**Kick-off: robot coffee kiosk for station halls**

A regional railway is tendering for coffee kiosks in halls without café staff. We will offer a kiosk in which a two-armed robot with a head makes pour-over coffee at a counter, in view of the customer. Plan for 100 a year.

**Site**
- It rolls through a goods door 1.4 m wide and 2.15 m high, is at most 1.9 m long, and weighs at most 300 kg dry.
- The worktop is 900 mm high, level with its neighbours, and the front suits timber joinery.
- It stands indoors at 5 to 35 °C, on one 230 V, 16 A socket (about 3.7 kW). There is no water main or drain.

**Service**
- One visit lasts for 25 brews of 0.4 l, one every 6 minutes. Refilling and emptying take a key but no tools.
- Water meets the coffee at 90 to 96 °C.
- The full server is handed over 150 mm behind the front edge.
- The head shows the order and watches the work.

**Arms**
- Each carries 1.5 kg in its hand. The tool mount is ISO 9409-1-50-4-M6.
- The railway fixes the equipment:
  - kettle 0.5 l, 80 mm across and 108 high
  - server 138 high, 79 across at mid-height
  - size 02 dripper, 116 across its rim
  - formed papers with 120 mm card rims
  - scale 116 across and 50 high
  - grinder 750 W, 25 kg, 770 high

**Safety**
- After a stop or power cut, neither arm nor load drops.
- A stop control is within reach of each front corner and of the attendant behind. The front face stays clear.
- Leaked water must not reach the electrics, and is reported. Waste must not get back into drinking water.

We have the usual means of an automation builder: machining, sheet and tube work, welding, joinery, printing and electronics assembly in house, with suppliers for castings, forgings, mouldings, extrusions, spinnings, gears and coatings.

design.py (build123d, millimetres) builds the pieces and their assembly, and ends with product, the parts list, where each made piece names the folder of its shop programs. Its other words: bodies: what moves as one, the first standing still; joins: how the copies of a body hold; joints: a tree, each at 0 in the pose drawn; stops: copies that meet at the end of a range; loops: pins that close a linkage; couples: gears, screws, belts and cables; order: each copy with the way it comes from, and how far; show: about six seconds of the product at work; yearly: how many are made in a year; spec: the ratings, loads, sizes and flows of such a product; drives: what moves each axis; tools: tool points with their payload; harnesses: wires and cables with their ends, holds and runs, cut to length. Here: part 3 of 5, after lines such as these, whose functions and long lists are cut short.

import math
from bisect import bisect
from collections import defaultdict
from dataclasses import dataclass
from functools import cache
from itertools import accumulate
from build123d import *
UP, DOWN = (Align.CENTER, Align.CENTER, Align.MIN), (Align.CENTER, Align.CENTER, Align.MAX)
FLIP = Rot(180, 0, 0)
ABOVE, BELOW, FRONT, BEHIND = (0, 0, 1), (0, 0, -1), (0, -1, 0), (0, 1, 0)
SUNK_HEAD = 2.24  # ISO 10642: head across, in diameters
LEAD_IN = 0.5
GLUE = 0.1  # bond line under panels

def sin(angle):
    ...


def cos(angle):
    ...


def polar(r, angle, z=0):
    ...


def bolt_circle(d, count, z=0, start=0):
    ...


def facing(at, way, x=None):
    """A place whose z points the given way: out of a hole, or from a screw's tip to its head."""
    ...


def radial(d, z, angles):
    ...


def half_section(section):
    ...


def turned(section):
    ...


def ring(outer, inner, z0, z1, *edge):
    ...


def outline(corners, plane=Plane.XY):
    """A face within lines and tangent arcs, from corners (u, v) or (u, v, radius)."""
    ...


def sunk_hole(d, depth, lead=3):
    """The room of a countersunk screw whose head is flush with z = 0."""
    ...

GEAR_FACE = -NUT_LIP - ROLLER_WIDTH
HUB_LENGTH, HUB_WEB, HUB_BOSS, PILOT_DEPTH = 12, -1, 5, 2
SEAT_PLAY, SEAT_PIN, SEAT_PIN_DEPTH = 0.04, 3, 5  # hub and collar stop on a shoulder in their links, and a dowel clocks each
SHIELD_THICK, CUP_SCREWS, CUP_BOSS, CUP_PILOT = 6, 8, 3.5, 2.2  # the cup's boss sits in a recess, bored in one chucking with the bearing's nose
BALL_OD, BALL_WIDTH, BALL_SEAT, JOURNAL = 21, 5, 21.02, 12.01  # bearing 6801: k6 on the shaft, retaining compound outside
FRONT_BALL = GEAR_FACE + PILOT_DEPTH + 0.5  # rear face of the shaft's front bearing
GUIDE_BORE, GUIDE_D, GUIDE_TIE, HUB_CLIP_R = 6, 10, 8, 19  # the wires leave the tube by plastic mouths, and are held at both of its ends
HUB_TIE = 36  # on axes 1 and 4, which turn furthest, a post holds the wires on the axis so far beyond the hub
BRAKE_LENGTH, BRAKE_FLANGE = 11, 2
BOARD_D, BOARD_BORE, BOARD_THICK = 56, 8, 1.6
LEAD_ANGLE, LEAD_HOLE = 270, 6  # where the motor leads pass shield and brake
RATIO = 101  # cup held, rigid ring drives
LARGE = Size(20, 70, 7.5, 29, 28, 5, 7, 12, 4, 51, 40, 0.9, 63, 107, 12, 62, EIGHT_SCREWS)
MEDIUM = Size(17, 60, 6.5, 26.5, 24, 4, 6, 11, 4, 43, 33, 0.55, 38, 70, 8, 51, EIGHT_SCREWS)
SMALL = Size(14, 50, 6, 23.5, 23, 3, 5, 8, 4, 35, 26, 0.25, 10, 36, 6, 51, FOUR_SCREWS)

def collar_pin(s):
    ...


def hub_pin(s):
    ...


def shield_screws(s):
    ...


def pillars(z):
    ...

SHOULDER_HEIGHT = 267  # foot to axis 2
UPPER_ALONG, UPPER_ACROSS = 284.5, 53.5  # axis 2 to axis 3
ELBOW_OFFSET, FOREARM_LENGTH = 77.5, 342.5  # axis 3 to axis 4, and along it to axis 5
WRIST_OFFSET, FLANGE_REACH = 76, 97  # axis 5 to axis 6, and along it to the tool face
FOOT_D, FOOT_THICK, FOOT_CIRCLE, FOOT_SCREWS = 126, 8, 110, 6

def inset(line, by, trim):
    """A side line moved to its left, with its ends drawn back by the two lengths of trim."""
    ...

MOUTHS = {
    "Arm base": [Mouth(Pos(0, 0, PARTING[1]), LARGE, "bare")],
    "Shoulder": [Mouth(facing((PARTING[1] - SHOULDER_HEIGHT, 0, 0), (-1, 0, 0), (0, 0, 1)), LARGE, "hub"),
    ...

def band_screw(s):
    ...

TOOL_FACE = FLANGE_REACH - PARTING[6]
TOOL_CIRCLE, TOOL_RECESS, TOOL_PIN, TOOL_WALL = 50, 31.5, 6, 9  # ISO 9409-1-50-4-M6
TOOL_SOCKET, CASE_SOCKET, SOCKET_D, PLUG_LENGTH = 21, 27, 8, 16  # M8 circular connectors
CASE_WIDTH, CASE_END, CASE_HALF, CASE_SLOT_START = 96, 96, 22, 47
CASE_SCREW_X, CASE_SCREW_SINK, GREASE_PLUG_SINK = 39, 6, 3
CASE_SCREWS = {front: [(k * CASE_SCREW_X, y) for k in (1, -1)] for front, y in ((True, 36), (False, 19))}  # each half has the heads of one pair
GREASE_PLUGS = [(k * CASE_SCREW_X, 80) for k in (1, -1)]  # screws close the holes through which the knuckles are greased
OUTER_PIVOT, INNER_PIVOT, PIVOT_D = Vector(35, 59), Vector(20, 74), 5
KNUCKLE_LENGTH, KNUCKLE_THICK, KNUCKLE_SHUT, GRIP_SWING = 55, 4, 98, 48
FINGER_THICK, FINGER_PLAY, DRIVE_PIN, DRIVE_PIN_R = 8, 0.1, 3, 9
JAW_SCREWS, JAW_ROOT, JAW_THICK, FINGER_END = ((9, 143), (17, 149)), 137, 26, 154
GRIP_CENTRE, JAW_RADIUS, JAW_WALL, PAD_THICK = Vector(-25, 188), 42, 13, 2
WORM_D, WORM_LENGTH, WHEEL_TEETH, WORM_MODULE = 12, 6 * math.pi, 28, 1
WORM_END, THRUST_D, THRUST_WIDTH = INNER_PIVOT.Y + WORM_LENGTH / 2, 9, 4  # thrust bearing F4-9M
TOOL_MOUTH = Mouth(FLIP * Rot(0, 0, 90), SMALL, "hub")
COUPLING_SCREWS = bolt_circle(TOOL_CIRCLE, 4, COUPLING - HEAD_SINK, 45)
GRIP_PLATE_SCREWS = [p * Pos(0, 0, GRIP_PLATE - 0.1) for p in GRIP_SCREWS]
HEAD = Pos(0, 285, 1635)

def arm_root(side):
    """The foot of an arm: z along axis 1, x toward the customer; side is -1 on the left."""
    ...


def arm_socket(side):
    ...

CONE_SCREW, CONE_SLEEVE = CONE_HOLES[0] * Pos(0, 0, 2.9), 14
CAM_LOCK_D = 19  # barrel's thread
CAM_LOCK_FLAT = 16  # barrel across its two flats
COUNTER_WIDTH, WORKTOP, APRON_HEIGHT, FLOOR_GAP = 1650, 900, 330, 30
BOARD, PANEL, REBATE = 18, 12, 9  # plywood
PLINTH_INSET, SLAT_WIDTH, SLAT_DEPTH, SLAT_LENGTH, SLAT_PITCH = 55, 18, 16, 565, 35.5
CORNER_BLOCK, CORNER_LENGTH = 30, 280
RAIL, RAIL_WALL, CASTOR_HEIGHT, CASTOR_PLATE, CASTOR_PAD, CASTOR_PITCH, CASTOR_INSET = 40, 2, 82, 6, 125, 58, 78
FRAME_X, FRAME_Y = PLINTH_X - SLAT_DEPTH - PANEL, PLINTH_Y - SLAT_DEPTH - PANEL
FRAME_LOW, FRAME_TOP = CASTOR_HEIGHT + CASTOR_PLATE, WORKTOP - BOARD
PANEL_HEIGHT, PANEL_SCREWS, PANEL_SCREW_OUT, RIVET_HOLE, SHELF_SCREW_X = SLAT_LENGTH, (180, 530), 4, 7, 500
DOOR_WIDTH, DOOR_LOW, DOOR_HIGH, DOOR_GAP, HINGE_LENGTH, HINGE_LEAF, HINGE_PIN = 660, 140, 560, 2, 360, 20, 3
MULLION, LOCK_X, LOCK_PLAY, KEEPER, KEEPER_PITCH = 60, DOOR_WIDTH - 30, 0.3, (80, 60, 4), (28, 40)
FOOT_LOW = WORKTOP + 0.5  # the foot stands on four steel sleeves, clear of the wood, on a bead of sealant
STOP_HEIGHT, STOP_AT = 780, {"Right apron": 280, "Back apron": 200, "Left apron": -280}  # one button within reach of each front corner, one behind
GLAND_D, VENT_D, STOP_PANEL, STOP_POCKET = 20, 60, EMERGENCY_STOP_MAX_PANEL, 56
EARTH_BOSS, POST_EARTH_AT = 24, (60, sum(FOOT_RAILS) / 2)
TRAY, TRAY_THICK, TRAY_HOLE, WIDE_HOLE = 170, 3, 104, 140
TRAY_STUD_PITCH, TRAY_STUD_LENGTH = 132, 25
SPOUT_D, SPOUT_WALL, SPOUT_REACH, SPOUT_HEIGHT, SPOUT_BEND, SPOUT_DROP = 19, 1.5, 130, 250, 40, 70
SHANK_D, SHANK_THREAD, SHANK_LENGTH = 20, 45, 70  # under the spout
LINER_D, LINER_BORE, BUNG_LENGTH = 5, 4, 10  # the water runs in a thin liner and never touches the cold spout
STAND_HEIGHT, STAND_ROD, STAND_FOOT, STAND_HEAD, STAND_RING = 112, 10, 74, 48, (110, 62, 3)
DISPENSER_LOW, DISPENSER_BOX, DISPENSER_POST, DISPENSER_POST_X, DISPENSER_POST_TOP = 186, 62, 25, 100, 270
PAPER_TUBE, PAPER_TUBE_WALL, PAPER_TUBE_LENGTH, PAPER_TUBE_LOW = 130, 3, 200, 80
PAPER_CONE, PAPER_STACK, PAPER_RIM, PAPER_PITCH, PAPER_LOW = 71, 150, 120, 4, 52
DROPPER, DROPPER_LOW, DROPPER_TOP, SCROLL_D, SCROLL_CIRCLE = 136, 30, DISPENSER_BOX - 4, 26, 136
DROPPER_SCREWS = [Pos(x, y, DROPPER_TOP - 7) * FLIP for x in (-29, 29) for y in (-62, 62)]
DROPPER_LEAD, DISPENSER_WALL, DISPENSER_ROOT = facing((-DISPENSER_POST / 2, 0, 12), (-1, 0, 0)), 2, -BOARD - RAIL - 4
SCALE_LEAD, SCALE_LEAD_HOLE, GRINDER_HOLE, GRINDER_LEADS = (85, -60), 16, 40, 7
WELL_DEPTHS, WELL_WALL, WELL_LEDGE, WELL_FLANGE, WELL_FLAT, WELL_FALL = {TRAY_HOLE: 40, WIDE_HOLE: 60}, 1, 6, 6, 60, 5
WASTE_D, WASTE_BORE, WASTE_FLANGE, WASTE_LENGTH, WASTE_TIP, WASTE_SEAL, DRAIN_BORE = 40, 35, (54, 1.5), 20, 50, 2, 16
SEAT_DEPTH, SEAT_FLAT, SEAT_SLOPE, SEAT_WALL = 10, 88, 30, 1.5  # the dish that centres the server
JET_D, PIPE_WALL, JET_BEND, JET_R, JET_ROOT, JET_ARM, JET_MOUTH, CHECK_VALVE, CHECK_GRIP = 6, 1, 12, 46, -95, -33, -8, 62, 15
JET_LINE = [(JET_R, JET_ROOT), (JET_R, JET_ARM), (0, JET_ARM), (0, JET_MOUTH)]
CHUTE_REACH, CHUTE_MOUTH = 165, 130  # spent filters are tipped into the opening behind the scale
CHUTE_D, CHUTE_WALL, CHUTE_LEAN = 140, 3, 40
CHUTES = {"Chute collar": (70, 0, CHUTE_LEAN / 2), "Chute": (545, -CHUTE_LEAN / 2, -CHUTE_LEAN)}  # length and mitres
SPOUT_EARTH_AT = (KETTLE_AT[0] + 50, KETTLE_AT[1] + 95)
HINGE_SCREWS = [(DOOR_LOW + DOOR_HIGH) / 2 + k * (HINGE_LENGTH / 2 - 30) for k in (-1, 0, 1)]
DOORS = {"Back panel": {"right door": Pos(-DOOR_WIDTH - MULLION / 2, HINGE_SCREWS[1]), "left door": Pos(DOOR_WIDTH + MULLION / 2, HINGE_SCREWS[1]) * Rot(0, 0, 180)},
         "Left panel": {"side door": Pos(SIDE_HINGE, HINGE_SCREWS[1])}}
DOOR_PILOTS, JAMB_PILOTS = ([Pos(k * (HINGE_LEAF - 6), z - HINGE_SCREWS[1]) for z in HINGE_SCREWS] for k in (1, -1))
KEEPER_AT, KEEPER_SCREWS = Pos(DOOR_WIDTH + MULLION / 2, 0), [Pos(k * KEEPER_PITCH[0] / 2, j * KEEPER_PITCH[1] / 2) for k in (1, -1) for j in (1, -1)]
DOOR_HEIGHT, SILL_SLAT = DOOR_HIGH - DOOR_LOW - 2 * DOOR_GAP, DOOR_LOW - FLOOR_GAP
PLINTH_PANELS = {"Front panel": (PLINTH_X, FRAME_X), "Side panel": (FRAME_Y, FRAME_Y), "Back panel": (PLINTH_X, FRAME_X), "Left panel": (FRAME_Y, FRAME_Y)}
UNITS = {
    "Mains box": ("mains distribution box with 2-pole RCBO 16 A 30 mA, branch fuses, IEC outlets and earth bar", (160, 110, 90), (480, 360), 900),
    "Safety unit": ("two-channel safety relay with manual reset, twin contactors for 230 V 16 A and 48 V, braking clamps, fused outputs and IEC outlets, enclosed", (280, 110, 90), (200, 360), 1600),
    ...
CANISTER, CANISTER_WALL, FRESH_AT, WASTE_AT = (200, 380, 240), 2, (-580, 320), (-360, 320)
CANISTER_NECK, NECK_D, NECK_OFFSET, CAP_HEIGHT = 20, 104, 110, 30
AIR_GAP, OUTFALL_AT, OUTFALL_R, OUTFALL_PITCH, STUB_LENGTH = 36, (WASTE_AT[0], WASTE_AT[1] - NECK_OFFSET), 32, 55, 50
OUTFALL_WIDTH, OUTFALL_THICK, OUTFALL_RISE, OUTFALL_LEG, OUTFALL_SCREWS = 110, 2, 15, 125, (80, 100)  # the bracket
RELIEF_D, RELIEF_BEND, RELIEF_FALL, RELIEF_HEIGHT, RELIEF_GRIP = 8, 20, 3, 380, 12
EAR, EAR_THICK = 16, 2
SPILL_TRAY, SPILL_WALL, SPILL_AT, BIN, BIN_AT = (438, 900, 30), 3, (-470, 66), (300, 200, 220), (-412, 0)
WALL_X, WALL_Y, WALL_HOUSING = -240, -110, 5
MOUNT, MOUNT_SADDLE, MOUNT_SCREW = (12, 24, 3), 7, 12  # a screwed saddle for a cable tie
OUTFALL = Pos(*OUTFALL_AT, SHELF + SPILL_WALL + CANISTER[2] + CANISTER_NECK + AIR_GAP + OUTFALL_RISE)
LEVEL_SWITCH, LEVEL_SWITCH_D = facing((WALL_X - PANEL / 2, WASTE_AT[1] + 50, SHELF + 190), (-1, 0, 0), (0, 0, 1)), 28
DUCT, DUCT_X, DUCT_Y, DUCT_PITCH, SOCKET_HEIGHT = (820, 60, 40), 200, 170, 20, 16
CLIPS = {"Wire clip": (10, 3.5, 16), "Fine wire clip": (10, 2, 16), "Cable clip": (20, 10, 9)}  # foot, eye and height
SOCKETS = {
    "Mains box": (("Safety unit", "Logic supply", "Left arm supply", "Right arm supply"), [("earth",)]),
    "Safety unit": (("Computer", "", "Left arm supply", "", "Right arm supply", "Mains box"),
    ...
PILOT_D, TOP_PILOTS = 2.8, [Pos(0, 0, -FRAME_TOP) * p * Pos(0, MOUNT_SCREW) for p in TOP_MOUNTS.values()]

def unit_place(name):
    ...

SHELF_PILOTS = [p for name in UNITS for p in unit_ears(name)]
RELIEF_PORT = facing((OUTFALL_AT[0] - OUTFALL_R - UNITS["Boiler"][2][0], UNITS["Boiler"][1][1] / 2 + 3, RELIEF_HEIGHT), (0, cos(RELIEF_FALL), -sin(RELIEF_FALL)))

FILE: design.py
RELIEF_ROOT = (unit_place("Boiler") * RELIEF_PORT).position
RELIEF_RUN, RELIEF_DROP = OUTFALL_AT[1] - RELIEF_ROOT.Y, RELIEF_ROOT.Z - OUTFALL.position.Z + OUTFALL_RISE
RELIEF_LINE = [(0, 0), (RELIEF_RUN, -RELIEF_RUN * sin(RELIEF_FALL) / cos(RELIEF_FALL)), (RELIEF_RUN, -RELIEF_DROP)]


def bent_tube(corners, radius, across):
    """Along corners (x, z)."""
    with BuildPart() as tube:
        with BuildLine(Plane.XZ) as path:
            FilletPolyline(*corners, radius=radius)
        with BuildSketch(Plane(path.line @ 0, z_dir=path.line % 0)):
            Circle(across / 2)
            Circle(across / 2 - PIPE_WALL, mode=Mode.SUBTRACT)
        sweep()
    return tube.part


def make_relief_pipe():
    """It falls all the way. The outlet valve vents through it too, and so empties the spout after each fill."""
    return bent_tube(RELIEF_LINE, RELIEF_BEND, RELIEF_D)


def make_tub(size, wall, radius, holes=()):
    with BuildPart() as tub:
        for inset_by, mode in ((0, Mode.ADD), (wall, Mode.SUBTRACT)):
            with BuildSketch(Plane.XY.offset(inset_by)):
                RectangleRounded(size[0] - 2 * inset_by, size[1] - 2 * inset_by, radius - inset_by)
            extrude(amount=size[2], mode=mode)
        for at in holes:
            with Locations(at):
                Hole(2.25)
    return tub.part


def make_spill_tray():
    """The screws of the units in it pass through its floor, in sealant."""
    return make_tub(SPILL_TRAY, SPILL_WALL, 12, [(x - SPILL_AT[0], y - SPILL_AT[1]) for x, y in SHELF_PILOTS if x < WALL_X])


def make_level_switch():
    return turned([(0, 0), (LEVEL_SWITCH_D, 0), (LEVEL_SWITCH_D, 13, 2), (0, 13)])


def make_chute(name):
    length, start, end = CHUTES[name]
    with BuildPart() as chute:
        add(ring(CHUTE_D, CHUTE_D - 2 * CHUTE_WALL, -CHUTE_D, length + CHUTE_D))
        split(bisect_by=Plane((0, 0, 0), z_dir=(0, -sin(start), cos(start))))
        split(bisect_by=Plane((0, 0, length), z_dir=(0, sin(end), -cos(end))))
    return chute.part


def make_apron(length, stop_at=None):
    """A board of the pale band, lying on its face, with the rebate for the worktop along y = 0."""
    with BuildPart() as apron:
        Box(length, APRON_HEIGHT, BOARD, align=(Align.CENTER, Align.MAX, Align.MIN))
        with Locations((0, 0, REBATE)):
            Box(length, 2 * BOARD, BOARD, align=UP, mode=Mode.SUBTRACT)
        for k in (1, -1):
            split(bisect_by=Plane((k * length / 2, 0, 0), z_dir=(-k, 0, -1)))
        if stop_at:
            with Locations((stop_at, STOP_HEIGHT - WORKTOP)):
                Hole(11.15)
                with Locations((0, 0, STOP_PANEL)):
                    Cylinder(STOP_POCKET / 2, BOARD, align=UP, mode=Mode.SUBTRACT)
    return apron.part


def panel_screws(name):
    return [(k * (PLINTH_PANELS[name][1] - RAIL / 2 + PANEL_SCREW_OUT), z) for k in (1, -1) for z in PANEL_SCREWS]


def make_plinth_panel(name):
    """Lying on its back, with y as the height above the floor."""
    with BuildPart() as panel:
        with Locations((0, FLOOR_GAP)):
            Box(2 * PLINTH_PANELS[name][0], PANEL_HEIGHT, PANEL, align=(Align.CENTER, Align.MIN, Align.MIN))
        with Locations([(x, z, PANEL) for x, z in panel_screws(name)]):
            add(sunk_hole(5, PANEL), mode=Mode.SUBTRACT)
        for line in DOORS.get(name, {}).values():
            with BuildSketch():
                with Locations(line * Pos(DOOR_WIDTH / 2, 0)):
                    RectangleRounded(DOOR_WIDTH + DOOR_GAP, DOOR_HIGH - DOOR_LOW, 6)
                with Locations([line * p for p in JAMB_PILOTS]):
                    Circle(1)
                with Locations([line * KEEPER_AT * p for p in KEEPER_SCREWS]):
                    Circle(PILOT_D / 2)
            extrude(amount=PANEL, mode=Mode.SUBTRACT)
    return panel.part


def make_door():
    """Built from its hinge line, about its middle height; the key is its handle."""
    with BuildSketch() as lock_hole:  # for a 19 mm cam lock with two flats
        Circle((CAM_LOCK_D + LOCK_PLAY) / 2)
        Rectangle(2 * CAM_LOCK_D, CAM_LOCK_FLAT + LOCK_PLAY, mode=Mode.INTERSECT)
    with BuildPart() as door:
        with BuildSketch():
            with Locations((DOOR_WIDTH / 2, 0)):
                RectangleRounded(DOOR_WIDTH - DOOR_GAP, DOOR_HEIGHT, 6)
                with GridLocations(0, 40, 1, 5):  # vents
                    SlotOverall(240, 10, mode=Mode.SUBTRACT)
            with Locations((LOCK_X, 0)):
                add(lock_hole.sketch, mode=Mode.SUBTRACT)
            with Locations(DOOR_PILOTS):
                Circle(1, mode=Mode.SUBTRACT)
        extrude(amount=PANEL)
    return door.part


def make_door_keeper():
    """Behind the jamb: the door shuts on its face, and the lock's cam turns in behind it."""
    with BuildPart() as keeper:
        with BuildSketch():
            RectangleRounded(*KEEPER[:2], 5)
            with Locations(KEEPER_SCREWS):
                Circle(2.25, mode=Mode.SUBTRACT)
        extrude(amount=KEEPER[2])
    return keeper.part


def make_hinge_leaf(side):
    """The door's leaf (side 1) has the middle knuckle, the fixed leaf the outer two and the pin."""
    third = HINGE_LENGTH / 3
    with BuildPart() as leaf:
        with Locations((side * (HINGE_LEAF + HINGE_PIN + 0.2) / 2, 0, -HINGE_PIN)):
            Box(HINGE_LEAF - HINGE_PIN - 0.2, HINGE_LENGTH, 1, align=UP)
        for y in ((0,) if side > 0 else (third, -third)):
            with Locations((0, y)):
                Cylinder(HINGE_PIN - 0.2, third - 0.2, rotation=(90, 0, 0))
            with Locations((side * 2.25, y, -HINGE_PIN)):
                Box(3.5, third - 0.2, 1, align=UP)
        Cylinder(HINGE_PIN / 2 + 0.03 * (side > 0), HINGE_LENGTH - 1, rotation=(90, 0, 0), mode=Mode.SUBTRACT if side > 0 else Mode.ADD)
        with Locations([(side * (HINGE_LEAF - 6), z - HINGE_SCREWS[1]) for z in HINGE_SCREWS]):
            Hole(1.6)
    return leaf.part


def make_slat(length=SLAT_LENGTH):
    with BuildPart() as slat:
        Box(SLAT_WIDTH, length, SLAT_DEPTH, align=UP)
    return slat.part


def make_corner_block():
    with BuildPart() as block:
        Box(CORNER_BLOCK, CORNER_BLOCK, CORNER_LENGTH, align=UP)
    return block.part


def make_cord_gland():
    return turned([(8.6, -BOARD - 7), (GLAND_D, -BOARD - 7, LEAD_IN), (GLAND_D, 0), (26, 0), (26, 5), (24, 5), (24, 16, 4), (8.6, 16, 2)])


def make_gland_nut():
    return ring(27, GLAND_D, -5, 0)


def unit_sockets(name):
    (width, depth, height), (side, top) = UNITS[name][1], SOCKETS[name]
    toward = 1 if UNITS[name][2][1] < DUCT_Y else -1
    places = {key: facing((DUCT_PITCH * (2 * k + 1 - len(side)), toward * (depth / 2 + 4), SOCKET_HEIGHT), (0, toward, 0), (1, 0, 0)) for k, key in enumerate(side) if key}
    places |= {key: Pos(DUCT_PITCH * (2 * k + 1 - len(row)), DUCT_PITCH * (2 * j + 1 - len(top)), height + 4) for j, row in enumerate(top) for k, key in enumerate(row) if key}
    return places | ({"cord": facing((width / 2 + 4, 0, 70), (1, 0, 0), (0, 1, 0))} if name == "Mains box" else {})


def make_wiring_duct():
    length, width, height = DUCT
    with BuildPart() as duct:
        Box(*DUCT, align=UP)
        with Locations((0, 0, 2)):
            Box(length, width - 4, height, align=UP, mode=Mode.SUBTRACT)
        with Locations((0, 0, 5)), GridLocations(DUCT_PITCH, 0, length // DUCT_PITCH, 1):
            Box(14, width, height, align=UP, mode=Mode.SUBTRACT)
    return duct.part


def make_cable_clip(pad, bore, height):
    """An eye along x on an adhesive foot."""
    with BuildPart() as clip:
        Box(pad, pad, 1.5, align=UP)
        with BuildSketch(Plane.YZ):
            Rectangle(3, height, align=(Align.CENTER, Align.MIN))
            with Locations((0, height)):
                Circle(bore / 2 + 1.4)
                Circle(bore / 2, mode=Mode.SUBTRACT)
        extrude(amount=pad / 5, both=True)
    return clip.part


def make_earth_stud():
    return turned([(0, 0), (14, 0), (14, EARTH_BOSS), (6, EARTH_BOSS), (6, EARTH_BOSS + 12, 0.6), (0, EARTH_BOSS + 12)])


def make_spout_nipple():
    tip = -SHANK_LENGTH
    return turned([(LINER_D, 0), (SHANK_D, 0), (SHANK_D, -SHANK_THREAD, 1), (7, -SHANK_THREAD), (7, tip + 6), (8, tip + 6), (6.5, tip), (LINER_D, tip)])


def make_back_nut():
    with BuildPart() as nut:
        Cylinder(24, 3, align=UP)
        with BuildSketch():
            RegularPolygon(13.5, 6, major_radius=False)
        extrude(amount=12)
        Hole(SHANK_D / 2)
    return nut.part


def make_unit(name):
    size = UNITS[name][1]
    with BuildPart() as unit:
        Box(*size, align=UP)
        fillet(unit.edges().filter_by(Axis.Z), 40 if name == "Boiler" else 4)
        Box(size[0] + 2 * EAR, 30, EAR_THICK, align=UP)
        with Locations(*unit_sockets(name).values()):
            Box(34, 18, 5, align=DOWN)
        with GridLocations(size[0] + EAR, 0, 2, 1):
            Hole(2.25)
        if name == "Boiler":  # the relief valve's compression fitting
            add(RELIEF_PORT * turned([(0, -5), (17, -5), (17, RELIEF_GRIP, 1), (RELIEF_D, RELIEF_GRIP), (RELIEF_D, 0), (0, 0)]))
    return unit.part


def make_canister():
    with BuildPart() as canister:
        for wall, mode in ((0, Mode.ADD), (CANISTER_WALL, Mode.SUBTRACT)):
            with BuildPart(mode=mode) as body:
                with Locations((0, 0, wall)):
                    Box(*(size - 2 * wall for size in CANISTER), align=UP)
                fillet(body.edges().filter_by(Axis.Z), 30 - wall)
                fillet(body.edges().group_by(Axis.Z)[-1], 20 - wall)
                with Locations((0, NECK_OFFSET, CANISTER[2] + CANISTER_NECK)):
                    Cylinder(NECK_D / 2 - wall, 2 * CANISTER_NECK, align=DOWN)
    return canister.part


def make_canister_cap():
    """Vented, with a dip tube and a self-closing quick coupling."""
    skirt, dip = 3 - CANISTER_NECK, 8 - CANISTER[2] - CANISTER_NECK
    return turned([(5, CAP_HEIGHT), (18, CAP_HEIGHT, 2), (18, 3), (NECK_D + 6, 3, 1), (NECK_D + 6, skirt), (NECK_D, skirt), (NECK_D, 0), (8, 0), (8, dip), (5, dip)])


# ---------------------------------------------------------------- Coffee stations
def make_tray(reach=0, hole=TRAY_HOLE, pipe=0, pipe_hole=SPOUT_D + 0.3):
    """A flat steel mat round a station; reach lengthens it along x, for a pipe or post."""
    with BuildPart() as tray:
        with BuildSketch():
            with Locations((reach / 2, 0)):
                RectangleRounded(TRAY + reach, TRAY, 40)
            Circle(hole / 2, mode=Mode.SUBTRACT)
            if pipe:
                with Locations((pipe, 0)):
                    Circle(pipe_hole / 2, mode=Mode.SUBTRACT)
        extrude(amount=TRAY_THICK)
    return tray.part


def make_kettle_tray():
    return make_tray(SPOUT_REACH - 50, WIDE_HOLE, SPOUT_REACH)


def make_dispenser_tray():
    return make_tray(DISPENSER_POST_X - 50, TRAY_HOLE, DISPENSER_POST_X, DISPENSER_POST + 0.3)


def make_scale_tray():
    """With the mouth of the waste chute behind the well, and the hole for the scale's lead between them."""
    with BuildPart() as tray:
        add(make_tray(CHUTE_REACH, WIDE_HOLE, CHUTE_REACH, CHUTE_MOUTH))
        with Locations(SCALE_LEAD):
            Hole(SCALE_LEAD_HOLE / 2)
    return tray.part


def make_tray_stud():
    return turned([(0, 0), (6.5, 0), (6.5, 0.8), (5, 0.8), (5, TRAY_STUD_LENGTH, LEAD_IN), (0, TRAY_STUD_LENGTH)])


def make_scale_grommet():
    hole, lip = SCALE_LEAD_HOLE + 1.2, SCALE_LEAD_HOLE + 3
    return turned([(4, -1.5), (lip, -1.5, 1), (lip, 0), (hole, 0), (hole, TRAY_THICK), (lip, TRAY_THICK), (lip, TRAY_THICK + 1.5, 1), (4, TRAY_THICK + 1.5)])


def make_grinder_grommet():
    with BuildPart() as grommet:
        Cylinder(GRINDER_HOLE / 2 + 1.8, BOARD - 4, align=UP)
        for x, cable in ((GRINDER_LEADS, 5.7), (-GRINDER_LEADS, 4.6)):
            with Locations((x, 0)):
                Hole(cable / 2)
    return grommet.part


def make_stand_ring():
    return ring(STAND_RING[0], STAND_RING[1], 0, STAND_RING[2])


def make_dispenser_post():
    """Welded in its tray; its root passes worktop and rail, and the dropper's lead runs down inside."""
    with BuildPart() as post:
        add(ring(DISPENSER_POST, DISPENSER_POST - 2 * DISPENSER_WALL, DISPENSER_ROOT, DISPENSER_POST_TOP))
        with Locations(Pos(0, 0, DISPENSER_LOW) * DROPPER_LEAD):
            Hole(6, 6)
    return post.part


def make_post_plug():
    bore = DISPENSER_POST - 2 * DISPENSER_WALL + 0.04
    return turned([(0, 2), (DISPENSER_POST, 2, 1), (DISPENSER_POST, 0), (bore, 0), (bore, -11, LEAD_IN), (bore - 4, -11), (bore - 4, 0), (0, 0)])


def make_paper_tube():
    return ring(PAPER_TUBE, PAPER_TUBE - 2 * PAPER_TUBE_WALL, 0, PAPER_TUBE_LENGTH)


def well_line(hole):
    """A well's inside, as corners (r, z, radius) from the outlet to the edge of its flange."""
    r, floor = hole / 2 - WELL_LEDGE, -WELL_DEPTHS[hole]
    rise = (r - WELL_FLAT / 2) * sin(WELL_FALL) / cos(WELL_FALL)
    return [(WASTE_D / 2 + 0.5, floor), (WELL_FLAT / 2, floor, 10), (r, floor + rise, 6), (r, 0, 3), (hole / 2 + WELL_FLANGE, 0)]


def spun(line, wall):
    with BuildPart() as piece:
        revolve(outline(line + inset(line, -wall, (0, 0))[::-1], Plane.XZ), Axis.Z)
    return piece.part


def make_drain_well(hole=TRAY_HOLE):
    """A bowl whose flange is welded all round under its tray."""
    return spun(well_line(hole), WELL_WALL)


def make_rinse_well():
    """Wider than the dripper, which is held mouth down over its jet."""
    with BuildPart() as well:
        add(make_drain_well(WIDE_HOLE))
        with Locations((JET_R, 0)):
            Hole(JET_D / 2 + 0.05)
    return well.part


def make_rinse_jet():
    return bent_tube(JET_LINE, JET_BEND, JET_D)


def make_check_valve():
    """Pushed on the jet's root, so that nothing from a flooded well can run back."""
    tail = 14 - CHECK_VALVE
    return turned([(JET_D, CHECK_GRIP), (18, CHECK_GRIP, 1), (18, tail, 2), (6, tail), (6, -CHECK_VALVE, 0.5), (4, -CHECK_VALVE), (4, 0), (JET_D, 0)])


def make_waste_fitting():
    (flange, lip), tail = WASTE_FLANGE, -WASTE_LENGTH - 8
    return turned([(WASTE_BORE, lip), (WASTE_D + 4, lip), (flange, 0.5), (flange, 0), (WASTE_D, 0), (WASTE_D, -WASTE_LENGTH), (DRAIN_BORE, tail),
                   (DRAIN_BORE, -WASTE_TIP, LEAD_IN), (DRAIN_BORE - 2, -WASTE_TIP), (DRAIN_BORE - 2, tail + 2), (WASTE_BORE, 2 - WASTE_LENGTH)])


def make_waste_washer():
    return ring(WASTE_FLANGE[0], WASTE_D + 0.2, 0, WASTE_SEAL)


def make_waste_nut():
    with BuildPart() as nut:
        Cylinder(WASTE_FLANGE[0] / 2, 2, align=UP)
        with BuildSketch():
            RegularPolygon(23, 6, major_radius=False)
        extrude(amount=10)
        Hole(WASTE_D / 2)
    return nut.part


def make_strainer():
    """A basket that lifts out by its pin."""
    cup, floor = WASTE_BORE - 1, -16
    with BuildPart() as strainer:
        revolve(half_section([(0, floor), (cup, floor), (cup, 0), (WASTE_D + 3, 0), (WASTE_D + 3, 0.6), (cup - 1.2, 0.6), (cup - 1.2, floor + 0.6), (4, floor + 0.6), (4, 0), (0, 0)]), Axis.Z)
        with Locations((0, 0, floor)), PolarLocations(cup / 2 - 4, 16):
            Box(12, 1, 12, align=UP, mode=Mode.SUBTRACT)
    return strainer.part


def make_grate(hole=TRAY_HOLE):
    """Lifts out by its finger hole."""
    with BuildPart() as grate:
        with BuildSketch():
            Circle(hole / 2 - 0.5)
            Circle(9, mode=Mode.SUBTRACT)
            with PolarLocations(29, 10):
                SlotOverall(24, 5, mode=Mode.SUBTRACT)
            if hole == WIDE_HOLE:
                with PolarLocations(SEAT_PEG_R + 1, 24):
                    SlotOverall(17, 5, mode=Mode.SUBTRACT)
        extrude(amount=TRAY_THICK)
    return grate.part


SEAT_FLOOR = TRAY_THICK - SEAT_DEPTH
SEAT_LINE = [(9, SEAT_FLOOR), (SEAT_FLAT / 2, SEAT_FLOOR, 4), (SEAT_FLAT / 2 + (SEAT_WALL - SEAT_FLOOR) * cos(SEAT_SLOPE) / sin(SEAT_SLOPE), SEAT_WALL, 6), (WIDE_HOLE / 2 - 0.5, SEAT_WALL)]
SEAT_HOLE, SEAT_HOLES = 12, bolt_circle(70, 12, SEAT_FLOOR)

def make_rinse_grate():
    """A loose dish. Rinse water runs down its cone, and so does a server that is put back up to 14 off centre."""
    with BuildPart() as grate:
        add(spun(SEAT_LINE, SEAT_WALL))
        with Locations(SEAT_HOLES):
            Hole(SEAT_HOLE / 2)
    return grate.part


def make_spout(across=SPOUT_D, bore=SPOUT_D - 2 * SPOUT_WALL, low=0):
    with BuildPart() as spout:
        with BuildLine(Plane.XZ):
            FilletPolyline((0, low), (0, SPOUT_HEIGHT), (-SPOUT_REACH, SPOUT_HEIGHT), (-SPOUT_REACH, SPOUT_HEIGHT - SPOUT_DROP), radius=SPOUT_BEND)
        with BuildSketch(Plane.XY.offset(low)):
            Circle(across / 2)
            Circle(bore / 2, mode=Mode.SUBTRACT)
        sweep()
    return spout.part


def make_spout_liner():
    return make_spout(LINER_D, LINER_BORE, -SHANK_LENGTH)


def make_spout_bung():
    return ring(SPOUT_D - 2 * SPOUT_WALL + 0.6, LINER_D - 0.2, 0, BUNG_LENGTH, LEAD_IN)


KETTLE_SEAT, SEAT_PEG_R = 40, 53.5
GOOSENECK, GOOSENECK_D, GOOSENECK_BEND = ((36, 14), (72, 14), (88, 114), (112, 118)), 8, 14  # it ends above the rim, so that an overfilled kettle spills over its well


def make_kettle_seat():
    """Three pegs centre it in the grate's slots. Drips and overflow run through its floor and down its skirt into the well."""
    with BuildPart() as seat:
        revolve(half_section([(104, 0), (110, 0), (110, 16), (92, 26), (92, KETTLE_SEAT + 1.5), (90, KETTLE_SEAT + 1.5), (81, KETTLE_SEAT), (60, KETTLE_SEAT),
                              (60, KETTLE_SEAT - 3), (86, KETTLE_SEAT - 3), (86, 24), (104, 14)]), Axis.Z)
        with PolarLocations(38.5, 6):
            Hole(4)
        with PolarLocations(TRAY_HOLE / 2, 6):
            Box(10, 14, 2, align=UP, mode=Mode.SUBTRACT)
        with PolarLocations(SEAT_PEG_R, 3, 30):
            Box(2.6, 4.4, TRAY_THICK - 0.5, align=DOWN)
    return seat.part


def make_kettle():
    with BuildPart() as kettle:
        revolve(half_section([(0, 0), (80, 0, 2), (80, 85), (76, 94), (88, 108), (86, 108), (74, 94), (78, 85), (78, 2), (0, 2)]), Axis.Z)
        for across, mode in ((GOOSENECK_D, Mode.ADD), (GOOSENECK_D - 1.6, Mode.SUBTRACT)):
            with BuildLine(Plane((0, 0, 0), (0, -1, 0), (-1, 0, 0))):
                FilletPolyline(*GOOSENECK, radius=GOOSENECK_BEND)
            with BuildSketch(Plane.XZ.offset(GOOSENECK[0][0])):
                with Locations((0, GOOSENECK[0][1])):
                    Circle(across / 2)
            sweep(mode=mode)
    return kettle.part


SERVER_HEIGHT, SCALE_HEIGHT, SCALE_NECK = 138, 50, 60


def make_server():
    return turned([(0, 0), (90, 0, 2), (90, 10), (78, 72), (72, 76), (70, 105), (78, SERVER_HEIGHT), (73, SERVER_HEIGHT), (65, 105), (67, 74), (83, 15), (83, 10), (0, 10)])


DRIPPER_RIBS = 12


def make_dripper():
    with BuildPart() as dripper:
        revolve(half_section([(22, -6), (58, -6), (58, 0), (96, 0), (96, 4), (40, 6), (112, 74), (116, 76), (108, 76), (22, 4)]), Axis.Z)
        for k in range(DRIPPER_RIBS):
            extrude(outline([(15, 12.5), (18, 12.5), (52, 69.5), (49, 69.5)], Plane.XZ.rotated((0, 0, 360 * k / DRIPPER_RIBS))), 1, both=True)
    return dripper.part


def make_scale():
    return turned([(0, 3), (90, 3), (90, 0), (100, 0), (100, 10, 3), (SCALE_NECK, 12), (SCALE_NECK, 28), (116, 28, 3), (116, SCALE_HEIGHT, 8), (0, SCALE_HEIGHT)])


STAND_LEAN = math.degrees(math.atan2(STAND_FOOT - STAND_HEAD, STAND_HEIGHT - TRAY_THICK))
STAND_LENGTH = (STAND_HEIGHT - TRAY_THICK) / cos(STAND_LEAN)


def make_stand_rod():
    with BuildPart() as rod:
        Cylinder(STAND_ROD / 2, 3 * STAND_LENGTH)
        level = Plane((0, 0, 0), z_dir=(sin(STAND_LEAN), 0, cos(STAND_LEAN)))
        split(bisect_by=level)
        split(bisect_by=-level.offset(STAND_HEIGHT - TRAY_THICK))
    return rod.part


def make_dispenser_head():
    """Houses the dropper, and carries the tube of filters on its sloping hood."""
    top, wall = PAPER_TUBE_LOW + 10, 2
    plan = [(-72, -76, 24), (DISPENSER_POST_X + 17, -76, 24), (DISPENSER_POST_X + 17, 76, 24), (-72, 76, 24)]
    with BuildPart() as head:
        for inset, mode in ((0, Mode.ADD), (wall, Mode.SUBTRACT)):
            with BuildPart(mode=mode) as skin:
                extrude(outline([(x - math.copysign(inset, x), y - math.copysign(inset, y), r - inset) for x, y, r in plan]), DISPENSER_BOX - inset)
                chamfer(skin.edges().group_by(Axis.Z)[-1], 2 - inset / 2)
                with BuildSketch(Plane.XY.offset(DISPENSER_BOX - inset)):
                    with Locations((7, 0)):
                        RectangleRounded(153 - inset, 147 - inset, 24)
                with BuildSketch(Plane.XY.offset(PAPER_TUBE_LOW - inset)):
                    RectangleRounded(PAPER_TUBE + 7 - 2 * inset, PAPER_TUBE + 7 - 2 * inset, PAPER_TUBE / 2 - inset)
                loft()
        add(ring(PAPER_TUBE + 6, PAPER_TUBE + 0.3, PAPER_TUBE_LOW, top))
        with Locations([(p.position.X, p.position.Y, DROPPER_TOP) for p in DROPPER_SCREWS]):  # the dropper hangs on four bosses
            Cone(4, 2.8, PAPER_TUBE_LOW - DROPPER_TOP - wall, align=UP)
            Cylinder(1.2, 11, align=UP, mode=Mode.SUBTRACT)
        Hole(PAPER_TUBE / 2 - PAPER_TUBE_WALL)
        with Locations((DISPENSER_POST_X, 0)):
            Cylinder(DISPENSER_POST / 2 + 3.5, DISPENSER_BOX - wall, align=UP)
            Hole(DISPENSER_POST / 2 + GLUE)
            with Locations(DROPPER_LEAD):
                Hole(4, 6)
    return head.part


def scroll_places():
    return [Rot(0, 0, angle) * Pos(SCROLL_CIRCLE / 2, 0, PAPER_LOW) for angle in range(45, 360, 90)]


def make_dropper():
    """A vending machine's cup dropper: the gear motor in its ring turns four scrolls once for each filter, which falls into the dripper held below."""
    with BuildPart() as dropper:
        with BuildSketch(Plane.XY.offset(DROPPER_LOW)):
            RectangleRounded(DROPPER, DROPPER, 20)
            Circle(PAPER_TUBE / 2 - PAPER_TUBE_WALL, mode=Mode.SUBTRACT)
        extrude(amount=DROPPER_TOP - DROPPER_LOW)
        with Locations(scroll_places()):
            add(turned([(0, -12), (6, -12), (6, -1), (SCROLL_D + 1, -1), (SCROLL_D + 1, 10), (0, 10)]), mode=Mode.SUBTRACT)
        with Locations(DROPPER_SCREWS):
            Cylinder(3.2, DROPPER_TOP, align=UP, mode=Mode.SUBTRACT)
            Hole(1.6)
    return dropper.part


def make_dropper_scroll():
    """The stack stands on its ledge. As the ledge turns away from the lowest rim, the blade one pitch higher slides under the next."""
    with BuildPart() as scroll:
        revolve(half_section([(0, -12), (6, -12), (6, -1), (14, -1), (14, PAPER_PITCH + 1), (0, PAPER_PITCH + 1)]), Axis.Z)
        for start, arc, level in ((70, 220, 0), (-100, 200, PAPER_PITCH - 1)):
            with BuildSketch(Plane.XZ.rotated((0, 0, start))):
                Polygon((6, level - 1), (SCROLL_D / 2, level - 0.4), (SCROLL_D / 2, level), (6, level), align=None)
            revolve(axis=Axis.Z, revolution_arc=arc)
    return scroll.part


def make_filter_papers():
    mouth, tip, top = 107, 21, PAPER_STACK
    return turned([(0, -PAPER_CONE), (tip, -PAPER_CONE), (mouth, 0), (PAPER_RIM, 0), (PAPER_RIM, top), (mouth, top), (tip, top - PAPER_CONE), (0, top - PAPER_CONE)])


def make_stack_cap():
    """Lies on the papers' rims and keeps the stack seated."""
    return turned([(113, 0), (120, 0), (120, 4), (6, 74), (0, 74), (0, 70), (6, 70), (113, 4)])


def make_tube_lid():
    return turned([(0, 2), (PAPER_TUBE + 5, 2, 1), (PAPER_TUBE + 5, -8), (PAPER_TUBE + 0.6, -8), (PAPER_TUBE + 0.6, 0), (0, 0)])


GRINDER_AXIS, GRINDER_NECK, HOPPER_HEIGHT, HOPPER_D = 435, 548, 208, 216
GRINDER_VENTS, GRINDER_SEAMS = (-35, 100), ((170, -64), (170, 70), (136, -153))  # along the motor barrel
BURR_FACE, BURR_LUGS, HOPPER_Y, DOSER, DOSER_DROP = -165, 68, -110, (96, 150, 22), 10


def make_grinder():
    """Foot, tapered column, motor barrel and doser of a shop grinder."""
    with BuildPart() as grinder:
        extrude(outline([(-108, -170, 30), (108, -170, 30), (108, 130, 30), (-108, 130, 30)]), 36)
        fillet(grinder.edges().group_by(Axis.Z)[-1], 14)
        for z, width, depth in ((36, 160, 170), (GRINDER_AXIS - 40, 104, 110)):
            with BuildSketch(Plane.XY.offset(z)):
                RectangleRounded(width, depth, 16)
        loft()
        revolve(outline([(0, BURR_FACE), (68, BURR_FACE, 8), (68, -80), (85, -80, 10), (85, 170, 45), (0, 170)], Plane.XY.offset(GRINDER_AXIS)), Axis((0, 0, GRINDER_AXIS), (0, 1, 0)))
        barrel = facing((0, 0, GRINDER_AXIS), (0, 1, 0), (1, 0, 0))
        with Locations([barrel * p for y in GRINDER_VENTS for side in (0, 180) for p in radial(170, y, range(side - 18, side + 19, 6))]):
            Box(26, 3.5, 8, mode=Mode.SUBTRACT)
        for across, y in GRINDER_SEAMS:
            add(barrel * ring(across + 2, across - 3, y, y + 2), mode=Mode.SUBTRACT)
        with Locations((0, -122, GRINDER_AXIS)):
            Cylinder(32, 72, align=DOWN)
        with Locations([facing((k * BURR_LUGS, BURR_FACE, GRINDER_AXIS), FRONT) for k in (1, -1)]):  # lugs and screws of the burr cover
            Cylinder(11, 40, align=DOWN)
            Cylinder(5, 3, align=UP)
            Box(12, 1.6, 3, align=UP, mode=Mode.SUBTRACT)
        with Locations((0, HOPPER_Y, GRINDER_NECK)):
            Cylinder(34, 70, align=DOWN)
            Box(80, 80, 6, align=DOWN)  # the hopper's collar
            with Locations((0, 25, -DOSER_DROP - DOSER[2] / 2)):
                Box(*DOSER)
                with Locations((-DOSER[0] / 2, 0)):
                    Box(6, 100, 12, mode=Mode.SUBTRACT)  # the window of its slide
                with Locations(Pos(DOSER[0] / 2 + 8, -40) * Rot(90, 0, 0)):
                    Cylinder(14, 80)  # the slide's motor
    return grinder.part


def make_grinder_dial():
    return turned([(0, 0), (112, 0), (112, 16, 4), (70, 24), (44, 44, 4), (22, 44), (22, 54, 3), (0, 54)])


def make_grinder_chute():
    return turned([(40, 0), (72, 0), (72, -70), (54, -84), (50, -175), (40, -175)])


def make_hopper():
    with BuildPart() as hopper:
        with BuildSketch(Plane.XZ):
            with BuildLine():
                r = HOPPER_D / 2
                for wall in (0, 3):
                    ThreePointArc((34 - wall, 0), (88 - wall, 100), (r - wall, HOPPER_HEIGHT))
                Line((31, 0), (34, 0))
                Line((r - 3, HOPPER_HEIGHT), (r, HOPPER_HEIGHT))
            make_face()
        revolve(axis=Axis.Z)
    return hopper.part


def make_hopper_lid():
    return turned([(0, 0), (HOPPER_D + 1, 0), (HOPPER_D + 1, -12), (HOPPER_D + 6, -12), (HOPPER_D + 6, 8, 3), (30, 12), (0, 12)])


# ---------------------------------------------------------------- Standard fasteners
def make_fastener(name):
    """A screw, pin, pillar or nut from its standard name, such as ISO4762 M4x12."""
    standard, size = name.split()
    d, length = (*(float(v) for v in size.lstrip("M").split("x")), 0)[:2]
    if standard == "ISO2338":
        return turned([(0, 0), (d, 0, 0.3), (d, length, 0.3), (0, length)])
    with BuildPart() as piece:
        if standard in ("ISO7040", "Pillar"):
            with BuildSketch():
                RegularPolygon({3: 2.75, 6: 5, 10: 8}[d], 6, major_radius=False)
            extrude(amount=length or 0.84 * d)
            if standard == "ISO7040":
                Cylinder(0.75 * d, 1.14 * d, align=UP)
            with Locations((0, 0, length)):
                Hole(d / 2, 7 if length else 2 * d)
            if length:
                Cylinder(d / 2, 6, align=DOWN)
        else:
            cap, button = 1.5 * d + 1, (1.9 if d < 6 else 1.75) * d
            head = {"ISO4762": [(d, 0), (cap, 0), (cap, d, d / 10), (0, d)],
                    "ISO7380": [(d, 0), (button, 0), (button, 0.1 * d), (1.5 * d, 0.38 * d), (0.8 * d, 0.55 * d), (0, 0.55 * d)],
                    "ISO10642": [(d, (1 - SUNK_HEAD) * d / 2), (SUNK_HEAD * d, 0), (0, 0)],
                    "ISO7050": [(d, -d / 2), (2 * d, 0), (0, 0)],
                    "TAPPING": [(d, 0), (1.9 * d, 0), (1.9 * d, 0.45 * d), (1.25 * d, 0.83 * d), (0, 0.83 * d)]}[standard]
            revolve(half_section([(0, -length), (d, -length, d / 10), *head]), Axis.Z)
            with BuildSketch(Plane.XY.offset(head[-1][1])):
                RegularPolygon(0.31 * d, 6, major_radius=False)
            extrude(amount=-0.4 * d, mode=Mode.SUBTRACT)
    return piece.part


# ---------------------------------------------------------------- Where each copy stands, what holds it, and when it goes in
PLACES, BODIES = defaultdict(list), defaultdict(list, frame=[])
JOINS, JOINTS, COUPLES, LOOPS, STOPS, DRIVES, TOOLS, ORDER, HARNESSES = ([] for _ in range(9))

AXES = ("shoulder roll", "shoulder pitch", "elbow", "forearm roll", "wrist pitch", "flange roll")
AXIS_SIZES = (LARGE, LARGE, MEDIUM, MEDIUM, SMALL, SMALL)
AXIS_RANGES = ((-360, 360), (-118, 120), (-225, 11), (-360, 360), (-97, 180), (-360, 360))  # the controller keeps the arms off body, stations and each other
AXIS_SPEED, PAYLOAD_KG = 180, 1.5  # the payload is in the jaws, and the gripper comes on top
POSE = {"left": (-2, -24, -28, -16, 56, 0), "right": (6, 12, -57, 19, 42, 0)}
AXIS_STEPS = (Pos(0, 0, SHOULDER_HEIGHT), Rot(-90, 0, 0), Pos(UPPER_ACROSS, -UPPER_ALONG), Pos(ELBOW_OFFSET, FOREARM_LENGTH) * Rot(-90, 0, 0),
              Rot(90, 0, 0), Pos(WRIST_OFFSET, FLANGE_REACH) * Rot(-90, 0, 0))
LINKS = {"Arm base": Pos(), "Shoulder": facing((0, 0, 0), (-1, 0, 0), (0, 0, 1)),
         "Upper arm": facing((0, 0, 0), (-UPPER_ALONG, -UPPER_ACROSS, 0), (UPPER_ACROSS, -UPPER_ALONG, 0)),
         "Elbow": facing((0, 0, 0), (1, -1, 0), (1, 1, 0)), "Forearm": facing((0, 0, 0), (-1, 0, 0), (0, 0, 1)),
         "Wrist": FLIP, "Tool flange": Pos(0, 0, -TOOL_FACE) * Rot(0, 0, -90)}


def at(place, *point):
    return [round(v, 4) for v in (place * Pos(*point) if point else place).position]


def way(place, direction=ABOVE):
    return [round(v, 7) for v in (place * Pos(direction)).position - place.position]


def copy(piece, place, body="frame"):
    PLACES[piece].append(place)
    name = f"{piece}-{len(PLACES[piece])}"
    BODIES[body].append(name)
    return name


def step(steps, names, side, travel):
    steps.append({"put": names, "from": side, "travel": travel} if side else {"put": names})


def fit(steps, piece, place, side=None, travel=60, body="frame", **joins):
    """One copy in a step of its own; each keyword names a kind of join and the copies it is made with."""
    name = copy(piece, place, body)
    step(steps, [name], side, travel)
    JOINS.extend([name, other, kind] for kind, others in joins.items() for other in others)
    return name


def fasten(steps, piece, places, body="frame", travel=20):
    """Screws or pins, a step for each direction that they come from. In the arms they are class 12.9 and set with thread locker."""
    batches = defaultdict(list)
    for place in places:
        batches[tuple(round(v, 5) + 0 for v in way(place))].append(copy(piece, place, body))
    for side, names in batches.items():
        step(steps, names, side, travel)
    return [name for names in batches.values() for name in names]


def clip(steps, piece, place, on, body="frame"):
    """Sticks a clip on; gives the hold that it offers a harness."""
    return {"by": fit(steps, piece, place, way(place), 40, body, glue=[on]), "at": at(place, 0, 0, CLIPS[piece][2]), "along": way(place, (1, 0, 0))}


def tie_mount(steps, place):
    name = fit(steps, "Tie mount", place, way(place), 20)
    fasten(steps, "Tapping screw 4.2x13", [place * Pos(0, MOUNT_SCREW, MOUNT[2])])
    return name, place


def tied(mount, across):
    """The hold that a tie mount offers a cable or hose."""
    name, place = mount
    return {"tie": name, "at": at(place, 0, 0, MOUNT_SADDLE + across / 2), "along": way(place, (1, 0, 0))}


def group(name):
    ORDER.append({"group": name, "steps": []})
    return ORDER[-1]["steps"]


def fit_cartridge(name, s, place, output, fixed, moving):
    """Builds one joint cartridge aside; gives the copies that its joint, drive and wires refer to."""
    out, back, spinning, size = way(place), way(place, BELOW), f"{name} rotor", s.gear
    steps = group(f"{name} shaft")
    shaft = fit(steps, f"Motor shaft {size}", place, body=spinning)
    rotor = fit(steps, f"Rotor {size}", place, back, 50, spinning, glue=[shaft])
    fit(steps, "Tube bush", place * Pos(0, 0, s.tail + 2.5), back, 20, spinning, glue=[shaft])

    def ball_bearing(steps, z, side, body, seat):
        rings = [copy("Ball bearing outer ring", place * Pos(0, 0, z), body), copy("Ball bearing inner ring", place * Pos(0, 0, z), spinning)]
        step(steps, rings, side, 30)
        JOINS.extend(([rings[1], shaft, "press"], [rings[0], seat, "glue"]))

    steps = group(f"{name} hub")
    hub = fit(steps, f"Output hub {size}", output, body=moving)
    seal = fit(steps, f"Lip seal {size}", place, back, 20, fixed)
    fit(steps, f"Cap nut {size}", place, back, 20, fixed, press=[seal])
    fit(steps, f"Bearing shim {size}", place, back, 20, moving)
    rollers = [copy(f"Roller bearing outer ring {size}", place, fixed), copy(f"Roller bearing inner ring {size}", place, moving)]
    step(steps, rollers, back, 30)
    JOINS.append([rollers[1], hub, "glue"])  # retaining compound
    rigid = fit(steps, f"Rigid ring {size}", output, back, 30, moving)
    fasten(steps, f"Cap screw M3x{14 if s is LARGE else 12}", [output * p * FLIP for p in bolt_circle(s.ring_circle, s.ring_screws, GEAR_FACE - s.ring_width)], moving)
    tube = fit(steps, f"Wire tube {size}", place, out, 110, moving, glue=[hub])
    fit(steps, "Tube grommet", place * Pos(0, 0, HUB_BOSS), out, 20, moving, press=[tube])
    fit(steps, "Dowel pin 3x8", output * hub_pin(s) * Pos(0, 0, -SEAT_PIN_DEPTH), out, 20, moving, press=[hub])

    steps = group(f"{name} shield")
    shield = fit(steps, f"End shield {size}", place, body=fixed)
    fit(steps, "Lead bush", place * Pos(polar(s.lead_r, LEAD_ANGLE, s.shield_front)), out, 15, fixed, press=[shield])

    steps = group(name)
    housing = fit(steps, f"Joint housing {size}", place, body=fixed)
    fit(steps, "Dowel pin 3x8", place * collar_pin(s) * Pos(0, 0, -SEAT_PIN_DEPTH), back, 50, fixed, press=[housing])
    fit(steps, "Shaft seal", place * Pos(0, 0, s.motor_room), back, 40, fixed, press=[housing])
    fit(steps, f"Flexible cup {size}", place, out, 40, fixed)
    fasten(steps, f"Cap screw M{s.cup_screw}x{8 if s is SMALL else 10}", [place * p for p in bolt_circle(s.cup_circle, CUP_SCREWS, s.cup_face + CUP_BOSS)], fixed, 40)
    stator = fit(steps, f"Stator {size}", place, back, 40, fixed, glue=[housing])
    step(steps, [f"@{name} shaft"], back, 90)
    cam = fit(steps, f"Wave generator {size}", place, out, 30, spinning, press=[shaft])
    ball_bearing(steps, FRONT_BALL, out, moving, hub)
    step(steps, [f"@{name} hub"], out, 100)  # a hook spanner in its rim then draws the cap nut tight, with thread locker
    ball_bearing(steps, s.shield_front - BALL_WIDTH, back, fixed, shield)
    step(steps, [f"@{name} shield"], back, 30)
    fasten(steps, "Countersunk screw M2x6", [place * p for p in shield_screws(s)], fixed)
    brake = copy(f"Brake body {s.brake_d}", place * Pos(0, 0, s.back), fixed)
    step(steps, [brake, copy(f"Brake disc {s.brake_d}", place * Pos(0, 0, s.back), spinning)], back, 30)
    fasten(steps, "Board pillar", [place * p for p in pillars(s.back - BRAKE_FLANGE)], fixed)
    fit(steps, "Motor encoder ring", place * Pos(0, 0, s.tail), back, 20, spinning, glue=[shaft])
    fit(steps, "Output encoder ring", place * Pos(0, 0, s.tail), back, 20, moving, glue=[tube])
    board_place = place * Pos(0, 0, s.board) * Rot(0, 180, 0)
    board = fit(steps, "Drive board", board_place, back, 20, fixed)
    fasten(steps, "Button screw M3x6", [place * p for p in pillars(s.board - BOARD_THICK)], fixed)
    guide = fit(steps, "Wire guide", board_place, back, 20, fixed, glue=[board])
    tie = {"tie": guide, "at": at(board_place, 0, GUIDE_BORE / 4, GUIDE_TIE), "along": out}
    return {"tie": tie, "stator": stator, "rotor": rotor, "cam": cam, "rigid": rigid, "brake": brake, "board": board, "hub": hub, "place": place, "size": s, "name": name}


def hinge(name, on, moves, place, limits=None, axis=ABOVE, **words):
    JOINTS.append({"name": name, "type": "hinge", "on": on, "moves": moves, "at": at(place), "axis": way(place, axis), **({"range": limits} if limits else {}), **words})


def fit_gripper(side, face, body):
    """Built, timed and tested on the bench, and then screwed to its coupling. face: the tool face, with z along the tool."""
    flat, bench = face * Rot(90, 0, 0), []
    ahead, top, bottom, worm_body = way(face), way(flat), way(flat, BELOW), f"{side} worm"
    coupling = fit(ORDER, "Gripper coupling", face, ahead, 20, body)
    fit(ORDER, "Dowel pin 6x20", face * Pos(TOOL_CIRCLE / 2, 0, -5), ahead, 20, body, press=[coupling])
    fasten(ORDER, "Countersunk screw M6x16", [face * p for p in COUPLING_SCREWS], body, 60)
    plate = fit(bench, "Gripper plate", face, body=body)
    steps = group(f"{side} gripper drive")
    motor, shaft = copy("Gripper motor", face, body), copy("Gripper motor shaft", face, worm_body)
    step(steps, [motor, shaft], None, 0)
    worm = fit(steps, "Worm", face * Pos(0, 0, INNER_PIVOT.Y - WORM_LENGTH / 2), ahead, 35, worm_body, glue=[shaft])
    race = copy("Thrust race", face * Pos(0, 0, WORM_END), worm_body)
    step(steps, [race, copy("Thrust washer", face * Pos(0, 0, WORM_END), body)], ahead, 20)
    JOINS.append([race, worm, "glue"])
    step(bench, [f"@{side} gripper drive"], ahead, 30)
    JOINS.append([motor, plate, "glue"])
    hinge(worm_body, body, worm_body, face)
    level = FINGER_THICK / 2 + FINGER_PLAY
    for name, half, wheel_piece in ((f"{side} grip", flat, "Worm wheel A"), (f"{side} counter grip", flat * Rot(0, 180, 0), "Worm wheel B")):
        inner, outer = (half * Pos(pivot) * Rot(0, 0, KNUCKLE_SHUT) for pivot in (INNER_PIVOT, OUTER_PIVOT))
        up, finger, steps = way(half), f"{name} finger", group(name)
        knuckles = (("Inner knuckle", inner, name), ("Outer knuckle", outer, f"{name} outer knuckle"))
        fit(steps, "Finger", half * Pos(0, 0, -FINGER_THICK / 2), body=finger)
        for piece, place, link in knuckles:
            pin = fit(steps, "Dowel pin 5x16", place * Pos(KNUCKLE_LENGTH, 0, -8), up, 30, link)
            lower = fit(steps, piece, place * Pos(0, 0, -level - KNUCKLE_THICK), way(half, BELOW), 20, link, press=[pin])
            pins = [pin, fit(steps, "Dowel pin 5x30", place * Pos(0, 0, -15), up, 40, link, press=[lower])]
            if link == name:
                pins.append(fit(steps, "Dowel pin 3x16", place * Pos(DRIVE_PIN_R, 0, -8), up, 30, link, press=[lower]))
                wheel = fit(steps, wheel_piece, place, up, 30, link)
            fit(steps, piece, place * Pos(0, 0, level), up, 20, link, press=pins)
        jaw = fit(steps, "Jaw", half, way(half, (0, 1, 0)), 30, finger)
        fasten(steps, "Cap screw M3x12", [half * Pos(x, y, JAW_THICK / 2 - 5) for x, y in JAW_SCREWS], finger)
        fit(steps, "Jaw pad", half * Pos(GRIP_CENTRE), way(half, (-1, 0, 0)), 20, finger, glue=[jaw])
        step(bench, [f"@{name}"], way(half, (1, 0, 0)), 20)
        hinge(name, body, name, inner, [0, GRIP_SWING], BELOW)
        hinge(finger, name, finger, inner * Pos(KNUCKLE_LENGTH, 0))
        hinge(knuckles[1][2], body, knuckles[1][2], outer)
        LOOPS.append({"between": [finger, knuckles[1][2]], "at": at(outer, KNUCKLE_LENGTH, 0, 0), "axis": up})
        if half is flat:
            COUPLES.append({"follows": worm_body, "drive": name, "ratio": -WHEEL_TEETH, "between": [worm, wheel]})
        else:
            COUPLES.append({"follows": name, "drive": worm_body, "ratio": -1 / WHEEL_TEETH, "between": [wheel, worm]})
    rear = fit(bench, "Gripper case back", flat * Rot(0, 180, 0), bottom, 55, body)
    socket = flat * facing((CASE_WIDTH / 2, CASE_SOCKET, 0), (1, 0, 0), ABOVE)
    held = fit(bench, "Tool socket", socket, top, 30, body, glue=[rear])
    cover = fit(bench, "Gripper case front", flat, top, 55, body)
    for front, half in ((True, flat), (False, flat * Rot(0, 180, 0))):
        fasten(bench, "Tapping screw 2.9x25", [half * Pos(x, y, CASE_HALF - CASE_SCREW_SINK) for x, y in CASE_SCREWS[front]], body, 55)
        fasten(bench, "Tapping screw 2.9x9.5", [half * Pos(x, y, CASE_HALF - GREASE_PLUG_SINK) for x, y in GREASE_PLUGS], body)
    group(f"{side} gripper").extend(bench)
    ORDER.append({"put": [f"@{side} gripper"], "path": [way(face, (0, 0, 12)), [0, -120, 0]]})
    screws, upward = [copy("Countersunk screw M4x10", face * p, body) for p in GRIP_PLATE_SCREWS], math.copysign(120, way(face, (1, 0, 0))[2])
    ORDER.append({"put": screws, "path": [way(face, (0, 0, 20)), way(face, (upward, 0, 0))]})
    DRIVES.append({"joint": f"{side} grip", "by": [motor, shaft], "rated": 5.5, "peak": 7, "speed": 60})  # 53 N a jaw; the worm locks itself
    TOOLS.append({"on": plate, "at": at(face, 0, 0, GRIP_CENTRE.Y), "payload_kg": PAYLOAD_KG})
    return {"motor": motor, "socket": held, "socket place": socket, "place": flat, "cover": cover}


def arm_frames(side, turns=(0,) * len(AXES)):
    """The base's frame and each axis's, so many degrees from the pose at rest."""
    frames = [HEAD * arm_root(-1 if side == "left" else 1)]
    for move, angle, turn in zip(AXIS_STEPS, POSE[side], turns):
        frames.append(frames[-1] * move * Rot(0, 0, angle + turn))
    return frames


def hold_on_hub(steps, axis, place, hub, body):
    """What holds the bus where it leaves a joint."""
    if axis not in ("shoulder roll", "forearm roll"):
        return clip(steps, "Fine wire clip" if axis == AXES[-1] else "Wire clip", place * Pos(HUB_CLIP_R, 0, HUB_WEB), hub, body)
    place *= Rot(0, 0, 90)
    return {"tie": fit(steps, "Wire post", place, way(place), 40, body, glue=[hub]), "at": at(place, 0, GUIDE_BORE / 4, HUB_TIE), "along": way(place)}


def fit_arm(side, sign):
    frames = arm_frames(side)
    pieces, places = list(LINKS), [frame * own for frame, own in zip(frames, LINKS.values())]
    bodies = ["frame", *(f"{side} {piece.lower()}" for piece in pieces[1:])]
    mouths = [*MOUTHS.values(), [TOOL_MOUTH]]
    links, cartridges = [fit(ORDER, pieces[0], places[0], way(places[0]), 30)], []
    fasten(ORDER, "Cap screw M5x16", [places[0] * p for p in bolt_circle(FOOT_CIRCLE, FOOT_SCREWS, FOOT_THICK)])
    for k, (axis, s) in enumerate(zip(AXES, AXIS_SIZES)):
        name, outward = f"{side} {axis}", way(places[k] * mouths[k][-1].place)
        ends = [(k, mouths[k][-1]), (k + 1, mouths[k + 1][0])]
        turned_round = ends[0][1].takes == "hub"  # the wrist houses the cartridge of axis 5
        (h, housing), (o, hub) = ends[::-1] if turned_round else ends
        seat, socket = places[h] * housing.place, places[o] * hub.place
        parts = fit_cartridge(name, s, seat, socket * FLIP, bodies[h], bodies[o])
        parts["clip"] = hold_on_hub(ORDER[-1]["steps"], axis, socket * FLIP, parts["hub"], bodies[o])
        steps = group(bodies[h]) if turned_round else ORDER
        if turned_round:
            links.append(fit(steps, pieces[h], places[h], body=bodies[h]))
        step(steps, [f"@{name}"], way(seat), 100)
        fasten(steps, "Countersunk screw M4x10", [seat * p for p in housing.sunk], bodies[h], 12)
        if k == 0:
            strip = fit_shoulder_cone(side, sign)
        if turned_round:
            step(ORDER, [f"@{bodies[h]}"], outward, 30)
        elif axis == AXES[-1]:  # the socket goes into the loose flange, and its tail is plugged to the bus as the flange goes on
            steps, outlet = group(bodies[o]), places[o] * radial(SMALL.link, TOOL_SOCKET, [0])[0]
            links.append(fit(steps, pieces[o], places[o], body=bodies[o]))
            tool_socket = fit(steps, "Tool socket", outlet, way(outlet), 20, bodies[o], glue=[links[o]])
            step(ORDER, [f"@{bodies[o]}"], outward, 30)
        else:
            links.append(fit(ORDER, pieces[o], places[o], outward, 45 if "roll" in axis else 60, bodies[o]))
        fasten(ORDER, "Countersunk screw M4x10", [socket * p for p in hub.sunk], bodies[o], 12)
        for turn in (0, 180):
            half = socket * FLIP * Rot(0, 0, turn)
            fit(ORDER, f"{'Narrow' if housing.takes == 'bare' else 'Wide'} half band {s.link}", half, way(half, (0, 1, 0)), 50, bodies[o])
            if axis == "elbow":  # lifted over the upper arm's back
                ORDER[-1] = {"put": ORDER[-1]["put"], "path": [way(half, move) for move in ((0, 28, 0), (0, 22, 5), (0, 0, 100))]}
            fasten(ORDER, "Countersunk screw M3x12", [half * band_screw(s)], bodies[o], 14)
        low, high = AXIS_RANGES[k]
        hinge(name, bodies[k], bodies[k + 1], facing(seat.position, way(frames[k + 1])), [low - POSE[side][k], high - POSE[side][k]])
        hinge(f"{name} rotor", bodies[h], f"{name} rotor", seat)
        COUPLES.append({"follows": f"{name} rotor", "drive": name, "ratio": RATIO, "between": [parts["cam"], parts["rigid"]], "unit": True})
        DRIVES.append({"joint": name, "by": [parts["stator"], parts["rotor"]], "rated": s.rated, "peak": s.peak, "speed": AXIS_SPEED, "brake": True})
        cartridges.append(parts)
    return {"side": side, "sign": sign, "links": links, "places": places, "cartridges": cartridges, "socket": tool_socket, "socket place": outlet, "strip": strip, "hand": bodies[6]}


def fit_shoulder_cone(side, sign):
    """With its screw out and the chest off, it slides back from the screws of axis 1."""
    steps, socket = group(f"{side} cone"), HEAD * arm_socket(sign)
    place = HEAD * arm_root(sign) * Rot(0, 0, 90 - 90 * sign)
    cone = fit(steps, "Shoulder cone", place)
    light = fit(steps, "Light ring", socket, way(socket, BELOW), 20, glue=[cone])
    strip = fit(steps, "Light strip", socket, way(socket, BELOW), 20, glue=[light])
    step(ORDER, [f"@{side} cone"], way(arm_root(sign)), 120)
    fasten(ORDER, "Countersunk screw M3x6", [place * CONE_SCREW])
    return strip


EARTHS = {"frame": Pos(460, FRAME_Y - RAIL / 2, FRAME_TOP - RAIL) * FLIP, "spout": Pos(*SPOUT_EARTH_AT, WORKTOP) * FLIP * Rot(0, 0, -110),
          "post": Pos(*POST_EARTH_AT, FOOT_LOW) * FLIP * Rot(0, 0, -90)}
TIES, DRAIN_STUBS, DRAINS, GRATES = {}, {}, {}, {}
